Subject: NEMA 17 geared stepper motor for pumps and filament feeders

Hello,

We build benchtop dosing pumps and filament feeders. Both need slow, strong motion in fine steps. We are looking for a NEMA 17 stepper motor with its own reduction gearbox, 30,000 a year, at no more than 25 euros each.

The gearbox face bolts to the back of our 3 mm bracket. This has a 22 mm centring hole and four holes for M3 x 8 screws on a 28 mm circle. Our pulley has an 8 mm bore and a set screw. It needs 20 mm of shaft from the gearbox face, with a flat along the outer 15 mm. The body sits in a 43 mm square pocket, centred on the shaft and open along one side for the cable. It may reach 85 mm behind the bracket and weigh 650 g.

At the shaft we need:
- steps of 0.4 degrees or finer, and at most 1.2 degrees of play
- 2 N m held at standstill, and 1.2 N m while turning at 40 rpm
- no damage from knocks of 3.5 N m
- a belt pull of 80 N, 10 mm out from the face, and 40 N along the shaft either way.

Our driver runs on 24 V, regulates the current and gives up to 2 A in each of two phases, over four wires. The lead must unplug at the motor. The motor may hold a load for hours in a 40 °C enclosure, and its surface must stay below 70 °C. With the power off, an operator must be able to turn the pulley back by hand to clear a jam. Please protect it to IP40, as there are plastic chips about.

Kind regards,
Purchasing and development

**Design reasoning**

**What the shaft asks of the motor**

I design for 4 N m, 100 N sideways and 50 N along the shaft, which leaves a margin over the brief.

1. **A hybrid stepper.** A can-stack motor with 7.5 degree steps would need 7.5 / 0.4 = 18.75:1, so two gear stages. Fifty rotor teeth and two phases give 360 / (50 x 4) = 1.8 degrees, which needs only 4.5:1.

2. **A ratio of 57:11, or 5.18.** The step becomes 0.347 degrees. I aim for 0.55 N m of holding torque at the motor. With 90% gear efficiency that gives 0.55 x 5.18 x 0.9 = 2.56 N m.

**Getting the torque back onto the axis**

3. **One planetary stage.** A worm would lay the motor across the shaft, and at 48 mm it is longer than the pocket is wide. A single spur pair of 11 and 57 teeth, module 0.5, has its shafts 17 mm apart, so the 42 mm motor would leave the pocket. Two equal spur stages that return to the axis, kept within 16 mm of it, leave a last wheel of about 6.6 mm radius. One mesh would then carry 4,000 / 6.6 = 610 N. Three planets on a 7.25 mm radius, if they share evenly, take 4,000 / (3 x 7.25) = 184 N each, about 92 N a mesh.

4. **Teeth of 11, 17 and 46.** The sum 11 + 46 divides by three, so the planets space evenly. Profile shifts of 0.36 on the sun and 0.2 on planets and ring make both meshes fit the same radius. The sun's root circle is 4.6 mm, smaller than the 5 mm motor shaft, so the sun has a 10 mm hub behind its teeth.

5. **The ring gear is also the barrel.** This saves a housing and a press fit. Four M2.5 screws at 0.7 N m clamp with about 1.4 kN each. Friction holds 4 x 1,400 x 0.15 x 0.015 = 12.6 N m, against a reaction of 3.2.

6. **Planet pins.** Each 3 mm pin is loaded 3.9 mm from the carrier's face: 184 x 3.9 / 2.65 = 271 MPa. That calls for hardened dowels.

**Filling the air gap with flux**

7. **Two short pairs of cores instead of one long pair.** A 25 mm magnet has a face of 460 mm². A 7 mm core has a rim of pi x 26 x 7 = 572 mm². A core twice as long would spread the same flux over twice the rim. So there are four 7 mm cores and two NdFeB magnets. A 1 mm collar on a non-magnetic stainless shaft keeps the pairs apart.

8. **Eight poles.** They stand 45 degrees, or 6.25 tooth pitches, apart, so each neighbour is a quarter pitch on.

9. **An air gap of 0.06 mm.** The caps centre on the stack's ground corners. Each cap's lips and bearing seat are bored in one clamping. The rotor's teeth are ground after pressing, running on the shaft's journals.

10. **Thick wire, few turns.** Each coil has 26 turns of 0.63 mm wire. At 1.68 A that is 1.68 / 0.312 = 5.4 A/mm². A phase has about 0.5 ohm, so both lose 2 x 1.68² x 0.5 = 2.8 W. The price is that the motor must never be connected straight to the 24 V supply; the customer's driver regulates current.

**Carrying the belt in a short nose**

11. **Two 688 bearings in the cover, 6.5 mm between centres.** At 100 N the front one carries 100 x 17 / 6.5 = 262 N, against a typical static rating of about 600 N. A wider span would lower this but lengthen the gearbox.

12. **Thrust both ways.** A circlip stops the shaft moving inward and the riveted carrier stops it moving outward. Each bears through a shim and a bearing on the cover's shoulder.

**A socket without loose wires**

13. A ring board joins the coils and carries a side-entry header. The rear insulator grows a hood over the header that also fills the rear cap's window to 0.1 mm a side.

**Making it for 25 euros**

The price decides against cut gears: five a motor is 150,000 a year, and pressing forms all teeth in one stroke.

- Caps and adapter: die-cast A380, with draft, and machining stock on the fits.
- Stator and cores: 0.5 mm M400-50A sheet, stamped and interlocked; the stator's slots are epoxy coated.
- Insulators: moulded PA6-GF30, with thin, even walls. Coils are needle-wound through the 3.1 mm slot openings.
- Sun, planets, ring: sintered and hardened, with fits ground or honed.
- Motor shaft: 303 stainless, turned and ground. Output shaft: 42CrMo4, turned, ground and milled.
- Carrier: 42CrMo4, turned and broached; it stays ductile round its press fits.
- Cover: 6061-T6, turned, with both bearing seats in one chucking.
- Magnets: sintered, ground and plated. Washer and shims: stamped strip. Tie screws: cold headed.
- Board: etched FR4. Label: die-cut film.
- Bought: 625 and 688 bearings, wave washer, spacers, dowels, circlip, terminal pins, connector, other screws.

**Order of assembly**

1. Press the terminal pins into the rear insulator, fit both insulators to the stator, wind the coils, and solder on the board with its header.
2. Press the inner cores to the collar, bond the magnets, press on the outer cores and grind the teeth. Add spacers and bearings.
3. Stack rear cap, wave washer, stator, rotor and front cap. Tighten the tie screws, then magnetise.
4. Press and bond the sun, with the shaft's rear end on an anvil. Screw on the adapter.
5. Rivet the output shaft into the carrier, press in the pins, and join them to the cover and its bearings with shims and circlip.
6. Fit the thrust washer and ring, mesh the planets with a template, grease, and lower the cover. Tighten the case screws, then add label and lead.

**Check against the brief**

- Price: not costed; parts and assembly have to be priced at 30,000 a year before release. Pressed gears, castings, stamped sheets and the ring as barrel serve it.
- Bracket: met. The pilot is 21.98 x 2 mm; the screws engage 5 mm of a 6 mm thread.
- Shaft: met; 7.99 mm, 20 long, flat 15 long.
- Pocket: met; 42.1 mm over the label, in 43. The plug reaches 29.7 mm from the axis, on the open side.
- Length: met, 77 mm of 85. Mass: met, 560 g of 650.
- Step: met, 0.347 degrees against 0.4.
- Play: (0.09 + 0.03) / 7.25 rad = 0.95 degrees at nominal sizes; to be tested across tolerances.
- Holding 2 N m: to be tested. I estimate 0.58 N m at the motor, and the margin over 0.55 is smaller than my uncertainty.
- 1.2 N m at 40 rpm: to be tested.
- Knocks of 3.5 N m: to be tested, the sun's bonded fit above all.
- Belt pull: met in strength. At 100 N the front bearing carries the 262 N above, and the shaft sees 100 x 10.5 / 50 = 21 MPa there. The circlip groove sees 100 x 7.5 / 43 = 17 MPa; even five times that, for the notch, is far below the 300 MPa or so that 42CrMo4 endures in rotating bending. How far play in the bearings lets the carrier tilt and load the planets unevenly has to be worked out.
- Thrust: to be tested, the riveted end above all.
- Driver: met at 1.68 A; the connector is rated 2 A with AWG24 wire, so its warmth with the lead's AWG26 is to be tested. Lead unplugs: met.
- Surface temperature: to be tested; I estimate a rise of some 20 K.
- Turning by hand: to be tested; there is no brake, so a load can also drive it back.
- IP40: to be tested.

Weak spots still open: centring errors may use about 0.04 of the 0.06 mm gap, and grinding the pressed rotor still has to be proved. A full tolerance sum and trial motors must show that the rotor never rubs; if it can, it must be ground smaller, which costs holding torque. The motor is not meant to be opened for service, since its magnets would pull the freed rotor hard against the stator's bore.

design.py (build123d, millimetres) builds the pieces and their assembly, and ends with product, the parts list, where each made piece names the folder of its shop programs. Its other words: bodies: what moves as one, the first standing still; joins: how the copies of a body hold; joints: a tree, each at 0 in the pose drawn; flexible: thin and springy; couples: gears, screws, belts and cables; order: each copy with the way it comes from, and how far; show: about six seconds of the product at work; set: formed after fitting; planet: wheels on a carrier; in_place: wound, tied or threaded where it sits; yearly: how many are made in a year; spec: the ratings, loads, sizes and flows of such a product; harnesses: wires and cables with their ends, holds and runs, cut to length; fills: oil, gas, sand, potting or vacuum in a vessel, not drawn.

FILE: design.py
"""NEMA 17 hybrid stepper motor with a single-stage 5.18:1 planetary gearbox."""
from math import acos, cos, degrees, pi, radians, sin, tan

from build123d import *


# Motor frame
FRAME, MOTOR_L = 42, 48
CAP_CORNER_D, STATOR_CORNER_D = 54.5, 50
REAR_H, STACK_L, LIP = 8, 32.5, 1  # the caps' corner lips centre them on the stack
FRONT_H = MOTOR_L - REAR_H - STACK_L
LEDGE_W, LEDGE_OUT, LEDGE_H = 16.4, 4, 2.5
HOOD_W, HOOD_RISE, HOOD_R, MOUTH_X = 16.5, 1.2, 0.7, -27.3  # the socket's hood stands on the ledge and rises past the stack's end
HOOD_GAP, TONGUE_W, TONGUE_OUT, TAIL_WELL_W, TAIL_WELL_OUT = 0.1, 13.7, 3.5, 12.6, 2
WINDOW_W = HOOD_W + 3 * HOOD_GAP
LABEL_W, LABEL_H, LABEL_R, LABEL_T, LABEL_Z = 21, 10, 2, 0.1, 26
PILOT_D, PILOT_H, TIE_PITCH = 22, 2, 31  # NEMA 17 face; the output has the same pilot
PLAY, SLIP, LEAD_IN = 0.02, 0.01, 0.2  # spigots and lips, sliding bearing rings, chamfers of fits
JOURNAL_FIT, RACE_FIT, NYLON_FIT = 0.002, 0.006, 0.03  # tight inner rings, tight outer rings, grip in nylon
DRAFT, CORE_DRAFT, STOCK, CAST_R = 1, 3, 0.4, 0.8  # die castings
POCKET_AF, REAR_POCKET, FRONT_POCKET, WELL_D, WELL_DEPTH = 39.8, 4.5, 5.1, 35.8, 6.8
BOSS_D, SHAFT_HOLE = 20, 11
M3, M3_CLEAR, M3_CLOSE, M3_CORE, HEAD_D, HEAD_DEPTH = 3, 3.4, 3.2, 2.5, 6.2, 2.5
TIE_L, ADAPTER_SCREW_L, ADAPTER_HEAD_DEPTH, M3_PITCH, M3_BLANK = 41.5, 6, 3, 0.5, 2.7
PAN_D, PAN_H, PAN_R, CROSS_L, CROSS_W, HEX_AF, RECESS_DEPTH = 5.6, 2.4, 1.2, 3, 0.8, 2, 1.5

# Stator and winding
SHEET, SHEET_EDGE = 0.5, 0.15
POLES, POLE_TEETH, POLE_W, SHOE_R, YOKE_R, SLOT_R, OPENING = 8, 5, 3.9, 14.2, 19, 0.8, 3.1
EPOXY = 0.2  # room for the slots' coat
WALL, WALL_DRAFT, FLANGE_R, FLANGE_T, FLANGE_H, SADDLE_R = 0.8, 0.5, 19.5, 0.9, 4.2, 0.7  # insulators
TURNS, WIRE = 26, 0.63
BUILD, NEEDLE_LANE = 3.3, 1.4  # height of the end turns, gap between finished coils
AMPS = 1.68  # in each phase of 0.5 ohm
VOLTS, WATTS = 24, 10  # the current-regulating driver's supply; input at 1.5 N m and 40 rpm, 3 W of it copper loss
COIL_FROM, COIL_TO = SHOE_R + EPOXY, FLANGE_R - FLANGE_T
COIL_R, COIL_W = (COIL_FROM + COIL_TO) / 2, COIL_TO - COIL_FROM
DOWEL_D, DOWEL_L, STANDOFF_D, STANDOFF_R = 1.3, 3, 1.4, 13.6
TERMINAL_W, TERMINAL_R, TERMINAL_L, TERMINAL_OUT, WRAPS = 0.64, 0.08, 5, 0.3, 2  # square pins for the coils' ends
POST_D, POST_H, POST_HOLE = 2.4, 2.7, 0.8  # only a pin's corners bite into its post
BOARD_D, BOARD_HOLE, BOARD_T, PAD_X, PAD_Y, PAD_HOLE = 34.9, 22, 1, 13.15, 3, 1.1
HEADER_W, HEADER_H, HEADER_L, WAYS, WAY_PITCH = 13.9, 4.8, 6, 6, 2  # JST PH, side entry
PLUG_W, PLUG_H, PLUG_IN, PLUG_OUT, KEY_W = 13.8, 4.5, 4.5, 2.4, 8
NOSE_W, NOSE_H, CONTACT, CONTACT_L, FOOT_L, FOOT_W, TAIL_HOLE = 12.8, 3.8, 0.5, 3, 1.6, 0.7, 0.75
TAIL_X = MOUTH_X + HEADER_L + CONTACT / 2

# Rotor
ROTOR_D, AIR_GAP, ROTOR_TEETH, GROOVE_W, GROOVE_DEPTH = 26, 0.06, 50, 1.05, 0.55
CORE_L, MAGNET_D, MAGNET_HOLE, MAGNET_T, BOND = 7, 25, 6.3, 1, 0.05  # magnet grade N45SH
PAIR_L = 2 * (CORE_L + BOND) + MAGNET_T  # double-stack rotor: two pairs of cores, each about its own magnet
SHAFT_D, SHAFT_Z, SHAFT_L, COLLAR_D, COLLAR_L, RELIEF_D, RELIEF_W = 5, 2, 50.5, 7.8, 1, 5.7, 1.1
CORE_BORE, CORE_FIT, INDEX_D, INDEX_R, SPACER_D, SPACER_T = 6, 0.02, 1.5, 5.5, 8, 0.5
BEARING_D, BEARING_W, INNER_625, INNER_688, BALL_D = 16, 5, 8.5, 10.6, 2  # ISO 15
WAVE_D, WAVE_HOLE, WAVE_T, WAVE_FITTED, WAVE_FREE = 15.8, 12.4, 0.15, 1, 1.7

# Gears
MODULE, PRESSURE_ANGLE, ADDENDUM, RING_ADDENDUM, DEDENDUM, BACKLASH = 0.5, 20, 0.95, 0.8, 1.25, 0.09
SUN_TEETH, PLANET_TEETH, RING_TEETH, PLANETS = 11, 17, 46, 3
SUN_SHIFT, PLANET_SHIFT, PLANET_W, PLANET_BORE = 0.36, 0.2, 7, 3.03
HUB_D, HUB_L, HUB_BORE_L, HUB_FIT, VENT_D, SUN_W = 10, 8, 6.5, 0.015, 1.5, 7.5
CARRIER_D, CARRIER_T, PIN_D, PIN_L, PIN_HOLE, SQUARE, SQUARE_R = 21.6, 5, 3, 12, 2.985, 6, 0.8
SQUARE_FIT, RIVET_D = 0.03, 8.4  # the output shaft is pressed into the carrier and riveted into a countersink
RATIO = 1 + RING_TEETH / SUN_TEETH
ORBIT_R = MODULE * (RING_TEETH - PLANET_TEETH) / 2

# Gearbox housing and output
ADAPTER_T, BARREL_D, RING_L, COVER_L, EDGE, SEAM = 5.5, 36, 14, 9.5, 0.3, 0.15
OUTPUT_D, OUTPUT_L, FLAT_L, FLAT, OUTPUT_ANGLE = 8, 20, 15, 7, -15
SHIM_D, SHIM_HOLE, SHIM_T = 12, 8.1, 0.5  # shims are picked to set the output's end play
CLIP_T, CLIP_GROOVE_D, CLIP_GROOVE_W = 0.8, 7.6, 0.9  # DIN 471
SPIGOT_D, SPIGOT_H, SPIGOT_BORE, REGISTER_DEPTH, SHOULDER_D = 25, 0.8, 22.6, 1.35, 14
PILOT_RECESS, THRUST_D, THRUST_T = 2.3, 24.8, 0.3
CORING_W, CORING_ARC, CORING_DEPTH = 4, 44, 3
MOUNT_PCD, MOUNT_THREAD_L, MOUNT_DRILL_L = 28, 6, 7.5  # four M3 in the output face
CASE_PCD, CASE_M, CASE_CLEAR, CASE_L, CASE_HEAD_D, CASE_HEAD_DEPTH = 29.5, 2.5, 2.7, 25, 4.8, 3

# Heights above the rear face
FRONT_Z = REAR_H + STACK_L
MIDDLE_Z = REAR_H + STACK_L / 2
TERMINAL_Z = LEDGE_H - TERMINAL_OUT
SOCKET_Z = LEDGE_H + BOARD_T + HEADER_H / 2
SUN_Z = SHAFT_Z + SHAFT_L - HUB_BORE_L
RING_Z = MOTOR_L + ADAPTER_T
PLANET_Z = RING_Z + SPIGOT_H + THRUST_T
COVER_Z = RING_Z + RING_L
CARRIER_Z = COVER_Z - SHIM_T - CARRIER_T
FACE_Z = COVER_Z + COVER_L
NOSE_Z = FACE_Z + PILOT_H

# Places along the two shafts
SEAT_FROM, SEAT_TO = REAR_H + SPACER_T - SHAFT_Z, FRONT_Z - SPACER_T - SHAFT_Z
COLLAR_FROM, COLLAR_TO = MIDDLE_Z - COLLAR_L / 2 - SHAFT_Z, MIDDLE_Z + COLLAR_L / 2 - SHAFT_Z
OUTPUT_SHAFT_L, CLIP_AT = FACE_Z + OUTPUT_L - CARRIER_Z, NOSE_Z + SHIM_T - CARRIER_Z

UP = (Align.CENTER, Align.CENTER, Align.MIN)
OUTWARD = (Align.MIN, Align.CENTER)
CUT = Mode.SUBTRACT


def polar(r, angle):
    return r * cos(radians(angle)), r * sin(radians(angle))


TIE_HOLES = [(x * TIE_PITCH / 2, y * TIE_PITCH / 2) for x, y in ((1, 1), (-1, 1), (-1, -1), (1, -1))]
CASE_HOLES = [polar(CASE_PCD / 2, a) for a in range(0, 360, 90)]
MOUNT_HOLES = [polar(MOUNT_PCD / 2, a) for a in range(45, 360, 90)]
TERMINALS = [(PAD_X, -PAD_Y), (PAD_X, PAD_Y)]
POLE_ANGLES = range(0, 360, 360 // POLES)
PIN_ANGLES = range(0, 360, 360 // PLANETS)
PLANET_ANGLES = [OUTPUT_ANGLE + a for a in PIN_ANGLES]


def disc(d, z0, z1, mode=Mode.ADD):
    """A round boss or hole between two heights."""
    with Locations((0, 0, (z0 + z1) / 2)):
        Cylinder(d / 2, abs(z1 - z0), mode=mode)


def drafted(d, z0, z1, mode=Mode.ADD):
    """A boss or cored hole with draft, d across at z0 and narrowing toward z1."""
    length = abs(z1 - z0)
    with Locations(Plane((0, 0, z0), z_dir=(0, 0, z1 - z0))):
        Cone(d / 2, d / 2 - length * tan(radians(CORE_DRAFT)), length, align=UP, mode=mode)


def countersink(d, z0, z1, mode=CUT):
    """A 90 degree cone, d across at z0 and narrowing toward z1."""
    length = abs(z1 - z0)
    with Locations(Plane((0, 0, z0), z_dir=(0, 0, z1 - z0))):
        Cone(d / 2, d / 2 - length, length, align=UP, mode=mode)


def washer(outside, hole, thickness):
    with BuildPart() as ring:
        disc(outside, 0, thickness)
        Hole(hole / 2)
    return ring.part


def frame_outline(corner_d):
    with BuildSketch() as outline:
        Rectangle(FRAME, FRAME)
        Circle(corner_d / 2, mode=Mode.INTERSECT)
        fillet(outline.vertices(), 1)
    return outline.sketch


def octagon(apothem, mode=Mode.ADD):
    RegularPolygon(apothem, POLES, major_radius=False, rotation=180 / POLES, mode=mode)


def cap_casting(height, pocket):
    """What both end caps share. The stack's seat is z = 0, the outer face z = height."""
    with BuildPart() as cap:
        with BuildSketch(Plane.XY.offset(-LIP)):
            add(frame_outline(CAP_CORNER_D))
        extrude(amount=LIP + height, taper=DRAFT)
        chamfer(cap.edges().group_by(Axis.Z)[-1], SEAM)
        with BuildSketch(Plane.XY.offset(-LIP)):
            octagon(POCKET_AF / 2)
            fillet(vertices(), 1)
        extrude(amount=LIP + pocket, taper=CORE_DRAFT, mode=CUT)
    return cap.part


def round_floors(*heights):
    """Fillets the floors of cast pockets."""
    fillet([edge for z in heights for floor in faces().filter_by(Plane.XY).filter_by_position(Axis.Z, z - 0.01, z + 0.01)
            for edge in floor.edges()], CAST_R)


def bearing_boss(floor, depth, height):
    drafted(BOSS_D + 2 * STOCK, WELL_DEPTH, -STOCK)
    drafted(BEARING_D - 2 * STOCK, -STOCK, depth - STOCK, CUT)
    round_floors(floor, depth - STOCK)
    drafted(SHAFT_HOLE + STOCK, depth - STOCK, height, CUT)


def bore_seats(depth):
    """The lips round the stack and the sliding seat of bearing 625, each with its lead-in."""
    for d, mouth, floor in ((STATOR_CORNER_D, -LIP, 0), (BEARING_D + SLIP, 0, depth)):
        disc(d, mouth, floor, CUT)
        countersink(d + 2 * LEAD_IN, mouth, floor)


def rear_cap_casting():
    ledge = REAR_H - LEDGE_H
    with BuildPart() as cap:
        add(cap_casting(REAR_H, REAR_POCKET))
        with BuildSketch(Plane.XY.offset(ledge)):  # ledge under the socket
            with Locations((-FRAME / 2, 0)):
                RectangleRounded(2 * LEDGE_OUT, LEDGE_W, 0.5)
        extrude(amount=LEDGE_H, taper=DRAFT)
        with BuildSketch(Plane.XY.offset(-LIP)):  # window, which the socket's hood fills
            with Locations((-FRAME / 2, 0)):
                Rectangle(2 * HEADER_L, WINDOW_W)
        extrude(amount=LIP + ledge, taper=CORE_DRAFT, mode=CUT)
        with BuildSketch(Plane.XY.offset(REAR_POCKET)):  # well under the board's copper
            Circle(WELL_D / 2)
            with Locations((-FRAME / 2 - TAIL_WELL_OUT, 0)):
                RectangleRounded(FRAME / 2, TAIL_WELL_W, 1, align=OUTWARD)
        extrude(amount=WELL_DEPTH - REAR_POCKET, taper=CORE_DRAFT, mode=CUT)
        bearing_boss(WELL_DEPTH, BEARING_W + WAVE_FITTED, REAR_H)
        with Locations(TIE_HOLES):
            drafted(HEAD_D, REAR_H, REAR_H - HEAD_DEPTH, CUT)
    return cap.part


def make_rear_cap():
    with BuildPart() as cap:
        add(rear_cap_casting())
        bore_seats(BEARING_W + WAVE_FITTED)
        with Locations(TIE_HOLES):
            Hole(M3_CLOSE / 2)
    return cap.part


def front_cap_casting():
    top = FRONT_H + PILOT_H
    with BuildPart() as cap:
        add(cap_casting(FRONT_H + STOCK, FRONT_POCKET))
        drafted(PILOT_D + 2 * STOCK, FRONT_H, top)
        bearing_boss(FRONT_POCKET, BEARING_W, top)
    return cap.part


def make_front_cap():
    with BuildPart() as cap:
        add(cap_casting(FRONT_H, FRONT_POCKET))
        disc(PILOT_D - PLAY, FRONT_H, FRONT_H + PILOT_H)
        chamfer(cap.edges().sort_by(Axis.Z)[-1], LEAD_IN)
        bearing_boss(FRONT_POCKET, BEARING_W, FRONT_H + PILOT_H)
        bore_seats(BEARING_W)
        with Locations(TIE_HOLES):
            Hole(M3 / 2)
    return cap.part


def slot_outline():
    """The winding slot between the yoke, the first two poles and their shoes."""
    half = 180 / POLES
    with BuildSketch() as slot:
        with BuildLine():
            FilletPolyline(polar(SHOE_R / cos(radians(half)), half), (SHOE_R, POLE_W / 2), (YOKE_R, POLE_W / 2),
                           polar(YOKE_R / cos(radians(half)), half), radius=SLOT_R)
            mirror(about=Plane.XZ.rotated((0, 0, half)))
        make_face()
    return slot.sketch


def slot_openings():
    """The gaps between the shoes, which let the winding needle in; it is 1.2 across."""
    with BuildSketch() as openings:
        with PolarLocations(SHOE_R, POLES, 180 / POLES):
            Rectangle(YOKE_R - SHOE_R, OPENING)
    return openings.sketch


def make_stator(grinding=0):
    bore_r, corner_r = ROTOR_D / 2 + AIR_GAP, (STATOR_CORNER_D - PLAY) / 2
    span = (POLE_TEETH - 2) * 360 / ROTOR_TEETH
    slot = slot_outline()
    with BuildPart() as stator:
        with BuildSketch():
            add(frame_outline(2 * (corner_r + grinding)))
        extrude(amount=STACK_L)
        with BuildSketch(Plane.XZ):  # the sheets' rolled and broken edges, as grooves on the corners
            with Locations((corner_r - SHEET_EDGE / 2, STACK_L / 2)), GridLocations(0, SHEET, 1, round(STACK_L / SHEET) - 1):
                Rectangle(SHEET, SHEET_EDGE, align=OUTWARD)
        revolve(axis=Axis.Z, mode=CUT)
        with BuildSketch():
            Circle(bore_r - grinding)
            with PolarLocations(0, POLES):
                add(slot)
            add(slot_openings())
            for pole in POLE_ANGLES:
                with PolarLocations(bore_r, POLE_TEETH - 1, pole - span / 2, span, endpoint=True):
                    SlotOverall(2 * GROOVE_DEPTH, GROOVE_W)
            with Locations(TIE_HOLES):
                Circle(M3_CLEAR / 2)
        extrude(amount=STACK_L, mode=CUT)
    return stator.part


def make_front_insulator():
    """Lies on the stack's end at z = 0, with its dowels toward +z."""
    with BuildPart() as insulator:
        for outside in (FLANGE_R, COIL_FROM):  # two flanges retain the coils
            with BuildSketch(-Plane.XY):
                octagon(outside)
            extrude(amount=FLANGE_H, taper=WALL_DRAFT)
            with BuildSketch(-Plane.XY):
                octagon(outside - FLANGE_T)
            extrude(amount=FLANGE_H, taper=-WALL_DRAFT, mode=CUT)
        with BuildSketch([Plane.YZ.rotated((0, 0, a)).offset(COIL_R) for a in POLE_ANGLES]):  # saddles
            RectangleRounded(POLE_W + 2 * EPOXY, 2 * WALL, SADDLE_R)
            split(bisect_by=Plane.XZ)
        extrude(amount=(COIL_W + WALL) / 2, both=True)
        with BuildSketch(-Plane.XY):
            add(slot_openings())
        extrude(amount=FLANGE_H, taper=-WALL_DRAFT, mode=CUT)
        with PolarLocations((YOKE_R - EPOXY - DOWEL_D / 2) / cos(pi / POLES), POLES, 180 / POLES):  # dowels in the slots' corners
            drafted(DOWEL_D, 0, DOWEL_L)
            drafted(DOWEL_D, 0, -DOWEL_L / 2)
    return insulator.part


def hood_channel():
    """The room inside the hood, for the header and the board's tongue."""
    with BuildPart() as channel:
        with BuildSketch(-Plane.XY.offset(SOCKET_Z + HEADER_H / 2 + HOOD_GAP - REAR_H)), Locations((MOUTH_X, 0)):
            Rectangle(2 * (-MOUTH_X - COIL_TO), HEADER_W + 2 * HOOD_GAP)
        extrude(amount=REAR_H, taper=-WALL_DRAFT)
    return channel.part


def socket_hood():
    """Grows out of the rear insulator: it covers header and board, and shuts the rear cap's window."""
    with BuildPart() as hood:
        for plane, back, height in ((Plane.XY, FRAME / 2 + HOOD_GAP, HOOD_RISE), (-Plane.XY, COIL_TO + EPOXY, REAR_H - LEDGE_H - HOOD_GAP)):
            with BuildSketch(plane), Locations((MOUTH_X, 0)):
                Rectangle(-MOUTH_X - back, HOOD_W, align=OUTWARD)
            extrude(amount=height, taper=CORE_DRAFT)
        levels = hood.edges().group_by(Axis.Z)
        fillet([*levels[-1].sort_by(Axis.X)[1:], levels[0].sort_by(Axis.X)[0]], HOOD_R)
        add(hood_channel(), mode=CUT)
        with BuildSketch(), Locations((MOUTH_X, 0)):  # notch for the plug's key
            Rectangle(2 * (PLUG_IN + HOOD_GAP), KEY_W + WAY_PITCH)
        extrude(amount=HOOD_RISE, taper=-CORE_DRAFT, mode=CUT)
    return hood.part


def make_rear_insulator():
    board = LEDGE_H + BOARD_T - REAR_H
    with BuildPart() as insulator:
        add(make_front_insulator())
        with BuildSketch(Plane.XY.offset(-POST_H)):  # the inner flanges' ends are lowered, and the coils' ends pass over them
            with PolarLocations(PAD_X, POLES), GridLocations(0, 2 * PAD_Y + POST_D, 1, 2):
                Rectangle(2 * POST_D, 2 * POST_D + EPOXY)
        extrude(amount=POST_H - FLANGE_H, mode=CUT)
        with PolarLocations(0, POLES), Locations(TERMINALS):  # posts for the terminal pins
            disc(POST_D, 0, -POST_H)
            disc(POST_HOLE, -POST_H, TERMINAL_Z + TERMINAL_L - REAR_H, CUT)
        with PolarLocations(STANDOFF_R, POLES // 2, 360 / POLES):  # stand-offs for the board
            disc(STANDOFF_D, 0, board)
        add(socket_hood())
    return insulator.part


def make_terminal_pin():
    with BuildPart() as pin:
        with BuildSketch():
            RectangleRounded(TERMINAL_W, TERMINAL_W, TERMINAL_R)
        extrude(amount=TERMINAL_L)
    return pin.part


def make_coil():
    """Wound about x; each end is wrapped round a terminal pin."""
    post_top = -STACK_L / 2 - POST_H
    half_widths = [(x - COIL_R, x * tan(pi / POLES) - NEEDLE_LANE / 2 / cos(pi / POLES)) for x in (COIL_FROM, COIL_TO)]
    length = STACK_L + 2 * (WALL + BUILD)
    with BuildPart() as coil:
        with BuildSketch():  # each side fills half a slot, up to the needle's lane
            Polygon(*[(x, -y) for x, y in half_widths], *half_widths[::-1], align=None)
            fillet(vertices(), WIRE / 2)
        extrude(amount=length / 2, both=True)
        with BuildSketch(Plane.YZ):  # the turns lie tighter over the saddles
            RectangleRounded(2 * half_widths[1][1], length, SADDLE_R + BUILD)
            RectangleRounded(POLE_W + 2 * EPOXY, STACK_L + 2 * WALL, SADDLE_R, mode=CUT)
        extrude(amount=COIL_W, both=True, mode=Mode.INTERSECT)
        fillet([edge for side in faces().filter_by(Plane.YZ) for edge in side.inner_wires()[0].edges()], SLOT_R - EPOXY)
        with BuildSketch(Plane.YZ):
            with Locations([(y, post_top - 0.6 * WIRE) for _, y in TERMINALS]):
                Circle(WIRE / 2)
        extrude(amount=PAD_X + (TERMINAL_W + WIRE) / 2 - COIL_R)
        with BuildSketch(Plane.XY.offset(post_top)):
            with Locations((-COIL_R, 0)), Locations(TERMINALS):
                Circle(POST_HOLE / 2 + WIRE)
                Rectangle(TERMINAL_W, TERMINAL_W, mode=CUT)
        extrude(amount=-WRAPS * WIRE)
    return coil.part


def make_board():
    with BuildPart() as board:
        with BuildSketch():
            Circle(BOARD_D / 2)
            with Locations((-FRAME / 2 - TONGUE_OUT, 0)):  # the tongue ends on the ledge, inside the hood
                Rectangle(FRAME / 2, TONGUE_W, align=OUTWARD)
            fillet(vertices().filter_by(lambda v: v.X < 0), 0.5)
            Circle(BOARD_HOLE / 2, mode=CUT)
        extrude(amount=BOARD_T)
        with PolarLocations(0, POLES), Locations(TERMINALS):
            Hole(PAD_HOLE / 2)
        with Locations((TAIL_X, 0)), GridLocations(0, WAY_PITCH, 1, WAYS):
            Hole(TAIL_HOLE / 2)
    return board.part


def make_header():
    """The middle of its mouth is the origin; it opens toward -x."""
    along = (*OUTWARD, Align.CENTER)
    with BuildPart() as header:
        Box(HEADER_L, HEADER_W, HEADER_H, align=along)
        Box(PLUG_IN, NOSE_W - 2 * NYLON_FIT, NOSE_H, align=along, mode=CUT)  # holds the plug by friction
        with Locations((0, 0, PLUG_H / 2)):  # keyway
            Box(PLUG_IN, KEY_W, PLUG_H, align=along, mode=CUT)
        with Locations((HEADER_L, 0, -HEADER_H / 4)), GridLocations(0, HEADER_W - FOOT_W, 1, 2):  # feet
            Box(FOOT_L, FOOT_W, HEADER_H / 2, align=along)
        with GridLocations(0, WAY_PITCH, 1, WAYS):  # pins, and their tails through the board, clipped short
            with Locations((PLUG_IN - CONTACT_L, 0, 0)):
                Box(CONTACT_L, CONTACT, CONTACT, align=along)
            with Locations((HEADER_L, 0, 0)):
                Box(CONTACT, CONTACT, SOCKET_Z - TERMINAL_Z, align=(*OUTWARD, Align.MAX))
    return header.part


def make_plug():
    along = (*OUTWARD, Align.CENTER)
    with BuildPart() as plug:
        Box(PLUG_IN, NOSE_W, NOSE_H, align=along)
        with Locations((-PLUG_OUT, 0, 0)):
            Box(PLUG_OUT, PLUG_W, PLUG_H, align=along)
            Box(0.8, PLUG_W + 1.2, PLUG_H, align=along)  # finger grips
            with Locations((0, 0, PLUG_H / 2)):  # key
                Box(PLUG_OUT + PLUG_IN, KEY_W - 0.2, 1, align=along)
            with GridLocations(0, WAY_PITCH, 1, WAYS):  # contact cavities
                Box(PLUG_OUT, 1.4, 2, align=along, mode=CUT)
                Box(PLUG_OUT + PLUG_IN, CONTACT - NYLON_FIT, CONTACT, align=along, mode=CUT)
    return plug.part


def make_label():
    with BuildPart() as label:
        with BuildSketch():
            RectangleRounded(LABEL_W, LABEL_H, LABEL_R)
        extrude(amount=LABEL_T)
    return label.part


def make_motor_shaft():
    with BuildPart() as shaft:
        disc(CORE_BORE + CORE_FIT, SEAT_FROM, SEAT_TO)  # seats of the cores; their shoulders set the bearings' span
        chamfer(shaft.edges().filter_by(GeomType.CIRCLE), SEAM)
        disc(COLLAR_D, COLLAR_FROM - RELIEF_W, COLLAR_TO + RELIEF_W, CUT)
        disc(RELIEF_D, COLLAR_FROM - RELIEF_W, COLLAR_TO + RELIEF_W)
        disc(COLLAR_D, COLLAR_FROM, COLLAR_TO)  # stops the inner cores and keeps their unlike poles apart
        disc(SHAFT_D + JOURNAL_FIT, 0, SHAFT_L)  # journals of the bearings 625, and the sun's seat
        ends = shaft.edges().group_by(Axis.Z)
        chamfer(ends[0] + ends[-1], EDGE)
    return shaft.part


def make_rotor_core(grinding=0):
    with BuildPart() as core:
        with BuildSketch():
            Circle(ROTOR_D / 2 + grinding)
            with PolarLocations(ROTOR_D / 2, ROTOR_TEETH):
                SlotOverall(2 * GROOVE_DEPTH, GROOVE_W, mode=CUT)
        extrude(amount=CORE_L)
        Hole(CORE_BORE / 2 - grinding)
        with PolarLocations(INDEX_R, 2, 90 / ROTOR_TEETH):  # on the press tool's pins, a core turned over stands half a tooth off
            Hole(INDEX_D / 2)
    return core.part


def make_magnet(thickness=MAGNET_T):
    return washer(MAGNET_D, MAGNET_HOLE, thickness)


def ball_track(inner_d, play, mode):
    Torus((inner_d + BALL_D / 2) / 2, BALL_D / 2 + play, mode=mode)


def make_inner_ring(bore, inner_d):
    with BuildPart() as ring:
        add(washer(inner_d, bore, BEARING_W))
        with Locations((0, 0, BEARING_W / 2)):
            ball_track(inner_d, 0.02, CUT)
    return ring.part


def make_outer_ring(inner_d):
    """A bearing's outer ring with its sunk shields and its row of balls."""
    with BuildPart() as ring:
        add(washer(BEARING_D, inner_d + 0.1, BEARING_W))
        for face in (0, BEARING_W):
            disc((2 * BEARING_D + inner_d) / 3, face - EDGE, face + EDGE, CUT)
        with Locations((0, 0, BEARING_W / 2)):
            ball_track(inner_d, 0, Mode.ADD)
    return ring.part


def make_wave_washer():
    rise = (WAVE_FITTED + EDGE - WAVE_T) / 2
    rims = [Edge.make_spline([(*polar(d / 2, a), rise * (1 + cos(radians(3 * a)))) for a in range(0, 360, 15)], periodic=True)
            for d in (WAVE_D, WAVE_HOLE)]
    with BuildPart() as spring:
        add(Solid.extrude(Face.make_surface_from_curves(*rims), (0, 0, WAVE_T)))
    return spring.part


def gear_outline(teeth, shift, addendum=ADDENDUM, dedendum=DEDENDUM, thinning=BACKLASH / 2):
    """Involute spur teeth with round roots, the first tooth on +x."""
    alpha, pitch_r = radians(PRESSURE_ANGLE), MODULE * teeth / 2
    base_r = pitch_r * cos(alpha)
    tip_r, root_r = pitch_r + MODULE * (shift + addendum), pitch_r + MODULE * (shift - dedendum)
    foot_r, step = max(base_r, root_r), 360 / teeth
    at_base = (pi / 2 + 2 * shift * tan(alpha) - thinning / MODULE) / teeth + tan(alpha) - alpha
    radii = [foot_r + (tip_r - foot_r) * (i / 4) ** 1.5 for i in range(5)]
    flank = [(r, degrees(at_base - tan(acos(base_r / r)) + acos(base_r / r))) for r in radii]
    tooth = [*[(r, -half) for r, half in flank], (tip_r, 0), *flank[::-1], (root_r, step / 2), (foot_r, step - flank[0][1])]
    with BuildSketch() as outline:
        with BuildLine():
            for middle in (i * step for i in range(teeth)):
                points = [polar(r, middle + angle) for r, angle in tooth]
                for i in range(0, len(points) - 1, 2):
                    ThreePointArc(points[i:i + 3])
        make_face()
    return outline.sketch


def sun_compact(grinding):
    """The roots of the teeth lie inside the shaft's diameter, so the sun has a hub, pressed on to the floor of its bore."""
    with BuildPart() as sun:
        disc(HUB_D, 0, HUB_L)
        disc(SHAFT_D + JOURNAL_FIT - HUB_FIT - 2 * grinding, 0, HUB_BORE_L, CUT)
        with BuildSketch(Plane.XY.offset(HUB_L)):
            add(gear_outline(SUN_TEETH, SUN_SHIFT))
        extrude(amount=SUN_W)
    return sun.part


def make_sun_gear():
    with BuildPart() as sun:
        add(sun_compact(0))
        Hole(VENT_D / 2)
    return sun.part


def make_planet(bore=PLANET_BORE):
    with BuildPart() as planet:
        extrude(gear_outline(PLANET_TEETH, PLANET_SHIFT), PLANET_W)
        Hole(bore / 2)
    return planet.part


def ring_tooth_spaces():
    return gear_outline(RING_TEETH, PLANET_SHIFT, DEDENDUM, RING_ADDENDUM, -BACKLASH / 2)


def make_ring_gear():
    with BuildPart() as ring:
        disc(BARREL_D, 0, RING_L)
        extrude(ring_tooth_spaces(), RING_L, mode=CUT)
        for mouth, floor in ((0, REGISTER_DEPTH), (RING_L, RING_L - REGISTER_DEPTH)):  # registers for the spigots
            disc(SPIGOT_D, mouth, floor, CUT)
            countersink(SPIGOT_D + LEAD_IN, mouth, floor)
        with Locations(CASE_HOLES):
            Hole(CASE_CLEAR / 2)
    return ring.part


def make_carrier():
    with BuildPart() as carrier:
        with BuildSketch():
            Circle(CARRIER_D / 2)
            RectangleRounded(SQUARE, SQUARE, SQUARE_R, mode=CUT)
        extrude(amount=CARRIER_T)
        countersink(RIVET_D, 0, CARRIER_T / 2)
        with PolarLocations(ORBIT_R, PLANETS):
            Hole(PIN_HOLE / 2)
    return carrier.part


def make_planet_pin():
    with BuildPart() as pin:
        disc(PIN_D, 0, PIN_L)
        chamfer(pin.edges().filter_by(GeomType.CIRCLE), EDGE)
    return pin.part


def output_shaft_blank(tail):
    """Before riveting, the square stands out of the carrier by tail."""
    with BuildPart() as shaft:
        disc(OUTPUT_D - SLIP, CARRIER_T, OUTPUT_SHAFT_L)  # 8 g6, slides through the bearings 688
        chamfer(shaft.edges().sort_by(Axis.Z)[-1], EDGE)
        with BuildSketch(Plane.XY.offset(CLIP_AT)):
            Circle(OUTPUT_D)
            Circle(CLIP_GROOVE_D / 2, mode=CUT)
        extrude(amount=CLIP_GROOVE_W, mode=CUT)
        with BuildSketch(Plane.XY.offset(OUTPUT_SHAFT_L)), Locations((FLAT - OUTPUT_D / 2, 0)):
            Rectangle(OUTPUT_D, OUTPUT_D, align=OUTWARD)
        extrude(amount=-FLAT_L, mode=CUT)
        with BuildSketch(Plane.XY.offset(-tail)):  # square that drives from the carrier
            RectangleRounded(SQUARE + SQUARE_FIT, SQUARE + SQUARE_FIT, SQUARE_R)
        extrude(amount=tail + CARRIER_T)
        if tail:
            chamfer(shaft.edges().group_by(Axis.Z)[0], EDGE)
    return shaft.part


def make_output_shaft():
    with BuildPart() as shaft:
        add(output_shaft_blank(0))
        countersink(RIVET_D, 0, CARRIER_T / 2, Mode.ADD)
    return shaft.part


def adapter_casting():
    top = ADAPTER_T + SPIGOT_H
    with BuildPart() as plate:
        with BuildSketch(Plane.XY.offset(-STOCK)):
            add(frame_outline(CAP_CORNER_D))
        extrude(amount=ADAPTER_T + 2 * STOCK, taper=DRAFT)
        drafted(SPIGOT_D + 2 * STOCK, ADAPTER_T, top + STOCK)
        drafted(PILOT_D - 2 * STOCK, -STOCK, PILOT_RECESS - STOCK, CUT)
        with BuildSketch(Plane.XY.offset(-STOCK)):  # cored out between the case screws
            for diagonal in range(45, 360, 90):
                SlotArc(Edge.make_circle(CASE_PCD / 2, start_angle=-CORING_ARC / 2, end_angle=CORING_ARC / 2), CORING_W, diagonal)
        extrude(amount=STOCK + CORING_DEPTH, taper=CORE_DRAFT, mode=CUT)
        round_floors(CORING_DEPTH, PILOT_RECESS - STOCK)
        drafted(SHAFT_HOLE + STOCK, PILOT_RECESS - STOCK, top + STOCK, CUT)
        with Locations(TIE_HOLES):
            drafted(HEAD_D, ADAPTER_T + STOCK, ADAPTER_T - ADAPTER_HEAD_DEPTH, CUT)
            drafted(M3_CLEAR + STOCK, -STOCK, ADAPTER_T - ADAPTER_HEAD_DEPTH, CUT)
    return plate.part


def make_adapter():
    with BuildPart() as plate:
        disc(2 * FRAME, 0, ADAPTER_T)  # what facing leaves of the casting
        disc(SPIGOT_D - PLAY, ADAPTER_T, ADAPTER_T + SPIGOT_H)
        chamfer(plate.edges().sort_by(Axis.Z)[-1], LEAD_IN)
        add(adapter_casting(), mode=Mode.INTERSECT)
        chamfer(plate.faces().filter_by(Plane.XY).sort_by(Axis.Z)[-2].outer_wire().edges(), EDGE)
        disc(PILOT_D, 0, PILOT_RECESS, CUT)  # takes the NEMA 17 pilot
        countersink(PILOT_D + 2 * LEAD_IN, 0, PILOT_RECESS)
        with Locations(CASE_HOLES):
            Hole(CASE_M / 2)
    return plate.part


def make_cover():
    nose = COVER_L + PILOT_H
    with BuildPart() as cover:
        disc(BARREL_D, 0, COVER_L)
        chamfer(cover.edges().sort_by(Axis.Z)[0], SEAM)
        chamfer(cover.edges().sort_by(Axis.Z)[-1], EDGE)
        disc(PILOT_D - PLAY, COVER_L, nose)
        chamfer(cover.edges().sort_by(Axis.Z)[-1], SEAM)
        disc(SPIGOT_D - PLAY, -SPIGOT_H, 0)
        chamfer(cover.edges().sort_by(Axis.Z)[0], LEAD_IN)
        disc(SPIGOT_BORE, -SPIGOT_H, 0, CUT)
        Hole(SHOULDER_D / 2)
        for mouth, floor in ((0, BEARING_W), (nose, nose - BEARING_W)):  # seats of the two bearings 688
            disc(BEARING_D - RACE_FIT, mouth, floor, CUT)
            countersink(BEARING_D + 2 * LEAD_IN, mouth, floor)
        with Locations(MOUNT_HOLES):
            disc(M3, COVER_L - MOUNT_THREAD_L, COVER_L, CUT)
            disc(M3_CORE, COVER_L - MOUNT_DRILL_L, COVER_L, CUT)
        with Locations([(x, y, COVER_L) for x, y in CASE_HOLES]):
            CounterBoreHole(CASE_CLEAR / 2, CASE_HEAD_D / 2, CASE_HEAD_DEPTH)
    return cover.part


def make_thrust_washer():
    return washer(THRUST_D, SHAFT_HOLE, THRUST_T)


def make_shim():
    return washer(SHIM_D, SHIM_HOLE, SHIM_T)


def make_circlip():
    """DIN 471 for a shaft of 8, its lugs toward +x."""
    with BuildPart() as clip:
        with BuildSketch():
            with Locations((-0.3, 0)):
                Circle(5)
            with Locations((5.2, 1.7), (5.2, -1.7)):
                RectangleRounded(3.6, 2.6, 1.1)
                with Locations((0.5, 0)):
                    Circle(0.6, mode=CUT)
            Circle(CLIP_GROOVE_D / 2, mode=CUT)
            Rectangle(OUTPUT_D, 0.8, align=OUTWARD, mode=CUT)
        extrude(amount=CLIP_T)
    return clip.part


def pan_screw(length):
    """M3 with the pan head of ISO 7045, before its recess."""
    with BuildPart() as screw:
        disc(PAN_D, 0, PAN_H)
        fillet(screw.edges().sort_by(Axis.Z)[-1], PAN_R)
        disc(M3, -length, 0)
        chamfer(screw.edges().sort_by(Axis.Z)[0], EDGE)
    return screw.part


def make_adapter_screw():
    with BuildPart() as screw:
        add(pan_screw(ADAPTER_SCREW_L))
        with BuildSketch(Plane.XY.offset(PAN_H)):  # cross recess
            Rectangle(CROSS_L, CROSS_W)
            Rectangle(CROSS_W, CROSS_L)
        extrude(amount=-RECESS_DEPTH, mode=CUT)
    return screw.part


def make_tie_screw():
    """Its length suits the stack; the rolled thread stops one pitch short of the head."""
    with BuildPart() as screw:
        add(pan_screw(TIE_L))
        with BuildSketch(Plane.XY.offset(PAN_H)):  # socket for the same key as the case screws
            RegularPolygon(HEX_AF / 2, 6, major_radius=False)
        extrude(amount=-RECESS_DEPTH, mode=CUT)
        with BuildSketch():
            Circle(M3)
            Circle(M3_BLANK / 2, mode=CUT)
        extrude(amount=-M3_PITCH, mode=CUT)
    return screw.part


def make_case_screw():
    """ISO 4762 M2.5."""
    with BuildPart() as screw:
        disc(4.5, 0, CASE_M)
        disc(CASE_M, -CASE_L, 0)
        with BuildSketch(Plane.XY.offset(CASE_M)):
            RegularPolygon(1, 6, major_radius=False)
        extrude(amount=-1.4, mode=CUT)
    return screw.part


if __name__ == "__main__":
    FLIP = Rot(180, 0, 0)
    ROTOR, OUTPUT = Rot(0, 0, OUTPUT_ANGLE * RATIO), Rot(0, 0, OUTPUT_ANGLE)
    motor_seats, output_seats = (REAR_H - BEARING_W, FRONT_Z), (COVER_Z, NOSE_Z - BEARING_W)
    coil, core, planet, pin, shim = make_coil(), make_rotor_core(), make_planet(), make_planet_pin(), make_shim()
    magnet, pairs = make_magnet(), (SHAFT_Z + COLLAR_FROM - PAIR_L, SHAFT_Z + COLLAR_TO)
    turned_over = Pos(0, 0, PAIR_L) * Rot(0, 0, 180 / ROTOR_TEETH) * FLIP
    motor_inner, motor_outer = make_inner_ring(SHAFT_D, INNER_625), make_outer_ring(INNER_625)
    output_inner, output_outer = make_inner_ring(OUTPUT_D, INNER_688), make_outer_ring(INNER_688)
    spacer, terminal = washer(SPACER_D, SHAFT_D + 0.1, SPACER_T), make_terminal_pin()
    tie_screw, adapter_screw, case_screw = make_tie_screw(), make_adapter_screw(), make_case_screw()
    assembly = Compound(children=[
        Pos(0, 0, REAR_H) * FLIP * make_rear_cap(),  # Rear cap-1
        Pos(0, 0, REAR_H) * make_stator(),  # Stator-1
        Pos(0, 0, REAR_H) * make_rear_insulator(),  # Rear insulator-1
        Pos(0, 0, FRONT_Z) * FLIP * make_front_insulator(),  # Front insulator-1
        *[Rot(0, 0, a) * Pos(COIL_R, 0, MIDDLE_Z) * coil for a in POLE_ANGLES],  # Coil
        *[Rot(0, 0, a) * Pos(x, y, TERMINAL_Z) * terminal for a in POLE_ANGLES for x, y in TERMINALS],  # Terminal pin
        Pos(0, 0, LEDGE_H) * make_board(),  # Board-1
        Pos(MOUTH_X, 0, SOCKET_Z) * make_header(),  # Header-1
        Pos(MOUTH_X, 0, SOCKET_Z) * make_plug(),  # Plug-1
        Pos(0, -FRAME / 2, LABEL_Z) * Rot(90, 0, 0) * make_label(),  # Label-1
        Pos(0, 0, FRONT_Z) * make_front_cap(),  # Front cap-1
        *[Pos(x, y, HEAD_DEPTH) * FLIP * tie_screw for x, y in TIE_HOLES],  # Tie screw
        Pos(0, 0, motor_seats[0] - WAVE_FITTED) * make_wave_washer(),  # Wave washer-1
        *[Pos(0, 0, z) * motor_outer for z in motor_seats],  # Motor bearing outer
        *[Pos(0, 0, z) * motor_inner for z in motor_seats],  # Motor bearing inner
        Pos(0, 0, SHAFT_Z) * make_motor_shaft(),  # Motor shaft-1
        *[Pos(0, 0, z) * spacer for z in (REAR_H, FRONT_Z - SPACER_T)],  # Spacer
        *[Pos(0, 0, z) * place * core for z in pairs for place in (Pos(), turned_over)],  # Rotor core
        *[Pos(0, 0, z + CORE_L + BOND) * magnet for z in pairs],  # Magnet
        Pos(0, 0, SUN_Z) * ROTOR * make_sun_gear(),  # Sun gear-1
        Pos(0, 0, MOTOR_L) * make_adapter(),  # Adapter-1
        *[Pos(x, y, RING_Z - ADAPTER_HEAD_DEPTH) * adapter_screw for x, y in TIE_HOLES],  # Adapter screw
        Pos(0, 0, RING_Z + SPIGOT_H) * make_thrust_washer(),  # Thrust washer-1
        Pos(0, 0, RING_Z) * make_ring_gear(),  # Ring gear-1
        *[Pos(*polar(ORBIT_R, a), PLANET_Z) * Rot(0, 0, a * (1 - RING_TEETH / PLANET_TEETH)) * planet for a in PLANET_ANGLES],  # Planet
        *[Pos(*polar(ORBIT_R, a), CARRIER_Z + CARRIER_T - PIN_L) * pin for a in PLANET_ANGLES],  # Planet pin
        Pos(0, 0, CARRIER_Z) * OUTPUT * make_carrier(),  # Carrier-1
        Pos(0, 0, CARRIER_Z) * OUTPUT * make_output_shaft(),  # Output shaft-1
        Pos(0, 0, COVER_Z) * make_cover(),  # Cover-1
        *[Pos(0, 0, z) * output_outer for z in output_seats],  # Output bearing outer
        *[Pos(0, 0, z) * output_inner for z in output_seats],  # Output bearing inner
        *[Pos(0, 0, z) * shim for z in (COVER_Z - SHIM_T, NOSE_Z)],  # Shim
        Pos(0, 0, NOSE_Z + SHIM_T) * OUTPUT * make_circlip(),  # Circlip-1
        *[Pos(x, y, FACE_Z - CASE_HEAD_DEPTH) * case_screw for x, y in CASE_HOLES],  # Case screw
    ])


def copies(name, count):
    return [f"{name}-{i + 1}" for i in range(count)]


def bearing(name, number):
    return [f"{name} bearing outer-{number}", f"{name} bearing inner-{number}"]


def put(*names, way=(0, 0, 1), travel=50):
    return {"put": list(names), "from": way, "travel": travel}


AXIS, BELOW = (0, 0, 1), (0, 0, -1)
TERMINAL_PINS = copies("Terminal pin", 2 * POLES)
PLUG_BACK, LEAD_END = (MOUTH_X - PLUG_OUT, 0, SOCKET_Z), (-52, -60, 1.5)
LEAD_WAY = [(-40, -6, 3.5), (-44, -14, 2), (-48, -30, 1.5)]
product = {
    "name": "NEMA 17 planetary geared stepper motor, 5.18:1",
    "yearly": 30000,
    "pieces": {
        "Rear cap": {"folder": "rear_cap", "material": "aluminium A380", "finish": "black paint"},
        "Front cap": {"folder": "front_cap", "material": "aluminium A380", "finish": "black paint"},
        "Adapter": {"folder": "adapter", "material": "aluminium A380", "finish": "black paint"},
        "Stator": {"folder": "stator", "material": "electrical steel M400-50A", "finish": "black paint"},
        "Rear insulator": {"folder": "rear_insulator", "material": "PA6-GF30", "finish": "#e6ded6 plastic"},
        "Front insulator": {"folder": "front_insulator", "material": "PA6-GF30", "finish": "#e6ded6 plastic"},
        "Coil": {"folder": "coil", "material": "copper winding", "finish": "copper"},
        "Board": {"folder": "board", "material": "FR4", "finish": "dark green plastic"},
        "Label": {"folder": "label", "material": "polyester film", "finish": "white plastic"},
        "Motor shaft": {"folder": "motor_shaft", "material": "stainless steel 303", "finish": "stainless steel"},
        "Rotor core": {"folder": "rotor_core", "material": "electrical steel M400-50A", "finish": "steel"},
        "Magnet": {"folder": "magnet", "material": "magnet NdFeB", "finish": "nickel"},
        "Sun gear": {"folder": "sun_gear", "material": "sintered steel", "finish": "steel"},
        "Planet": {"folder": "planet", "material": "sintered steel", "finish": "steel"},
        "Ring gear": {"folder": "ring_gear", "material": "sintered steel", "finish": "blackened steel"},
        "Carrier": {"folder": "carrier", "material": "alloy steel 42CrMo4", "finish": "steel"},
        "Output shaft": {"folder": "output_shaft", "material": "alloy steel 42CrMo4", "finish": "steel", "set": True},
        "Cover": {"folder": "cover", "material": "aluminium 6061-T6", "finish": "black anodised"},
        "Thrust washer": {"folder": "thrust_washer", "material": "spring steel", "finish": "steel"},
        "Shim": {"folder": "shim", "material": "stainless spring steel 301", "finish": "stainless steel"},
        "Tie screw": {"folder": "tie_screw", "material": "bolt steel 23MnB4", "finish": "zinc steel"},
        "Header": {"bought": "JST PH header S6B-PH-K-S, 6 ways, 2 A", "material": "PA6", "finish": "#e6ded6 plastic"},
        "Plug": {"bought": "JST PH plug PHR-6, 6 ways, 2 A", "material": "PA6", "finish": "white plastic"},
        "Terminal pin": {"bought": f"tinned brass terminal pin {TERMINAL_W} x {TERMINAL_W} x {TERMINAL_L}", "material": "brass C260", "finish": "tin"},
        "Motor bearing outer": {"bought": "BEARING 625"},
        "Motor bearing inner": {"bought": "BEARING 625"},
        "Output bearing outer": {"bought": "BEARING 688"},
        "Output bearing inner": {"bought": "BEARING 688"},
        "Wave washer": {"bought": f"wave spring washer {WAVE_HOLE} x {WAVE_D} x {WAVE_T}, free height {WAVE_FREE}",
                        "material": "spring steel", "finish": "steel", "flexible": True},
        "Spacer": {"bought": f"spacer washer {SHAFT_D} x {SPACER_D} x {SPACER_T}", "material": "steel", "finish": "steel"},
        "Planet pin": {"bought": f"hardened dowel pin ISO 8734 {PIN_D}x{PIN_L}", "material": "hardened steel", "finish": "steel"},
        "Circlip": {"bought": f"circlip DIN 471 {OUTPUT_D} x {CLIP_T}", "material": "spring steel", "finish": "steel", "flexible": True},
        "Adapter screw": {"bought": f"ISO7045 M3x{ADAPTER_SCREW_L}"},
        "Case screw": {"bought": f"ISO4762 M{CASE_M}x{CASE_L}", "finish": "blackened steel"},
    },
    "bodies": {
        "frame": ["Stator-1"],
        "rotor": ["Motor shaft-1", *copies("Magnet", 2), "Sun gear-1", *copies("Rotor core", 4), *copies("Spacer", 2),
                  *copies("Motor bearing inner", 2)],
        "output": ["Output shaft-1", "Carrier-1", "Circlip-1", *copies("Planet pin", PLANETS), *copies("Shim", 2),
                   *copies("Output bearing inner", 2)],  # shims and inner rings are slip fits that friction takes round
        **{name.lower(): [name] for name in copies("Planet", PLANETS)},
    },
    "joins": [
        # The winding's tension and its varnish hold coils, insulators and stack together
        *[[name, f"{end} insulator-1", "glue"] for name in copies("Coil", POLES) + ["Stator-1"] for end in ("Rear", "Front")],
        *[[name, "Rear insulator-1", "press"] for name in TERMINAL_PINS],
        *[[f"Coil-{i // 2 + 1}", name, "solder"] for i, name in enumerate(TERMINAL_PINS)],
        *[[name, "Board-1", "solder"] for name in ["Header-1", *TERMINAL_PINS]],
        ["Plug-1", "Header-1", "press"],  # a friction fit that pulls out by hand
        ["Label-1", "Stator-1", "glue"],
        *[[name, "Motor shaft-1", "press"] for name in copies("Rotor core", 4) + copies("Motor bearing inner", 2)],
        *[[f"Magnet-{i // 2 + 1}", name, "glue"] for i, name in enumerate(copies("Rotor core", 4))],
        ["Sun gear-1", "Motor shaft-1", "press"],  # with retaining compound; the shaft's rear end stands on an anvil
        *[[name, "Carrier-1", "press"] for name in ["Output shaft-1", *copies("Planet pin", PLANETS)]],
        ["Output shaft-1", "Carrier-1", "stake"],
        *[[name, "Cover-1", "press"] for name in copies("Output bearing outer", 2)],
        ["Circlip-1", "Output shaft-1", "snap"],  # spread with pliers and let into its groove
        *[[name, "Front cap-1", "glue"] for name in copies("Tie screw", 4) + copies("Adapter screw", 4)],  # threadlocker; 0.5 N m
        *[[name, "Adapter-1", "glue"] for name in copies("Case screw", 4)],  # threadlocker; 0.7 N m
    ],
    "joints": [
        {"name": "rotor", "type": "hinge", "on": "frame", "moves": "rotor", "at": (0, 0, MIDDLE_Z), "axis": AXIS},
        {"name": "output", "type": "hinge", "on": "frame", "moves": "output", "at": (0, 0, COVER_Z), "axis": AXIS},
        *[{"name": name, "type": "hinge", "on": "output", "moves": name, "at": (*polar(ORBIT_R, a), PLANET_Z), "axis": AXIS}
          for name, a in zip(copies("planet", PLANETS), PLANET_ANGLES)],
    ],
    "couples": [
        # The planets roll in the fixed ring gear, and their pins take the carrier round
        {"follows": "output", "drive": "rotor", "ratio": 1 / RATIO, "between": ["Planet-1", "Sun gear-1"], "planet": True},
        *[{"follows": name.lower(), "drive": "rotor", "ratio": -RING_TEETH / PLANET_TEETH / RATIO,
           "between": [name, "Sun gear-1"], "planet": True} for name in copies("Planet", PLANETS)],
    ],
    "harnesses": [{
        "name": "Motor lead",
        "ends": {"motor": {"board": "Board-1", "ref": "J1", "on": "Header-1", "drawn": "Plug-1", "by": "JST PH 6", "at": PLUG_BACK, "out": (-1, 0, 0), "row": (0, -1, 0)},
                 "driver": {"by": "open", "at": LEAD_END, "out": (0, 1, 0), "row": (1, 0, 0)}},  # goes on to the driver
        "runs": [["motor", 70, *LEAD_WAY, "driver"]],  # the first 70 of 500 mm
        "wires": [["B_IN", "motor.1", "driver.2", "AWG26 red", AMPS], ["A_OUT", "motor.3", "driver.1", "AWG26 green", AMPS],
                  ["B_OUT", "motor.4", "driver.3", "AWG26 blue", AMPS], ["A_IN", "motor.6", "driver.4", "AWG26 black", AMPS]],
    }],
    "order": [
        {"group": "board", "steps": [{"put": ["Board-1"]}, put("Header-1")]},
        {"group": "insulator", "steps": [{"put": ["Rear insulator-1"]}, put(*TERMINAL_PINS, way=BELOW)]},
        {"group": "stator", "steps": [
            {"put": ["Stator-1"]}, put("Front insulator-1"), put("@insulator", way=BELOW),
            {"put": copies("Coil", POLES), "in_place": "wound"}, put("@board", way=BELOW)]},
        {"group": "rotor", "steps": [
            {"put": ["Motor shaft-1"]}, put("Rotor core-2", way=BELOW), put("Rotor core-3"),
            put("Magnet-1", way=BELOW), put("Rotor core-1", way=BELOW), put("Magnet-2"), put("Rotor core-4"),
            # The cores' teeth are ground to size here, with the shaft running on its journals
            put("Spacer-1", way=BELOW), put(*bearing("Motor", 1), way=BELOW), put("Spacer-2"), put(*bearing("Motor", 2))]},
        {"group": "carrier", "steps": [
            {"put": ["Carrier-1"]}, put("Output shaft-1"), put(*copies("Planet pin", PLANETS), way=BELOW), put("Shim-1")]},
        {"group": "head", "steps": [
            {"put": ["Cover-1"]}, put(*bearing("Output", 1), way=BELOW), put(*bearing("Output", 2)),
            put("@carrier", way=BELOW), put("Shim-2"), put("Circlip-1")]},
        {"group": "barrel", "steps": [{"put": ["Ring gear-1"]}, put("Thrust washer-1", way=BELOW)]},  # greased into the register
        {"put": ["Rear cap-1"]}, put("Wave washer-1"), put("@stator"), put("@rotor"), put("Front cap-1"),
        put(*copies("Tie screw", 4), way=BELOW), put("Sun gear-1"), put("Adapter-1"), put(*copies("Adapter screw", 4)),
        put("@barrel"), put(*copies("Planet", PLANETS)), put("@head"),  # a template spaces the planets as they are meshed
        put(*copies("Case screw", 4)), put("Label-1", way=(0, -1, 0), travel=10), put("Plug-1", way=(-1, 0, 0), travel=10),
    ],
    "show": [{"move": {"rotor": 360 * RATIO}, "seconds": 4, "steady": True}, {"move": {"rotor": 270 * RATIO}, "seconds": 2}],
    "fills": [{"in": "Ring gear-1", "of": "grease", "litres": 0.001}],
    "spec": {
        "size": [None, None, FACE_Z + OUTPUT_L], "grams": 560, "ip": 40, "volts": VOLTS, "watts": WATTS,
        # The two NEMA 17 faces meet each other; the motor's shaft is cut short for the sun
        "mates": [["Cover-1", f"PCD {MOUNT_PCD}"], ["Cover-1", "M3"], ["Adapter-1", "NEMA 17 mount"], ["Front cap-1", "NEMA 17 motor"]],
        "work": [{"drive": "rotor", "by": "motor", "out": "output", "travel": 360 / RATIO, "newtons": 2000, "rated": 550}],
        "loads": [{"joint": "output", "newton_metres": 4},
                  {"on": "Output shaft-1", "newtons": 100, "way": (0, 1, 0), "at": (0, 0, FACE_Z + OUTPUT_L / 2)},
                  {"on": "Output shaft-1", "newtons": 50, "way": BELOW}],
    },
}
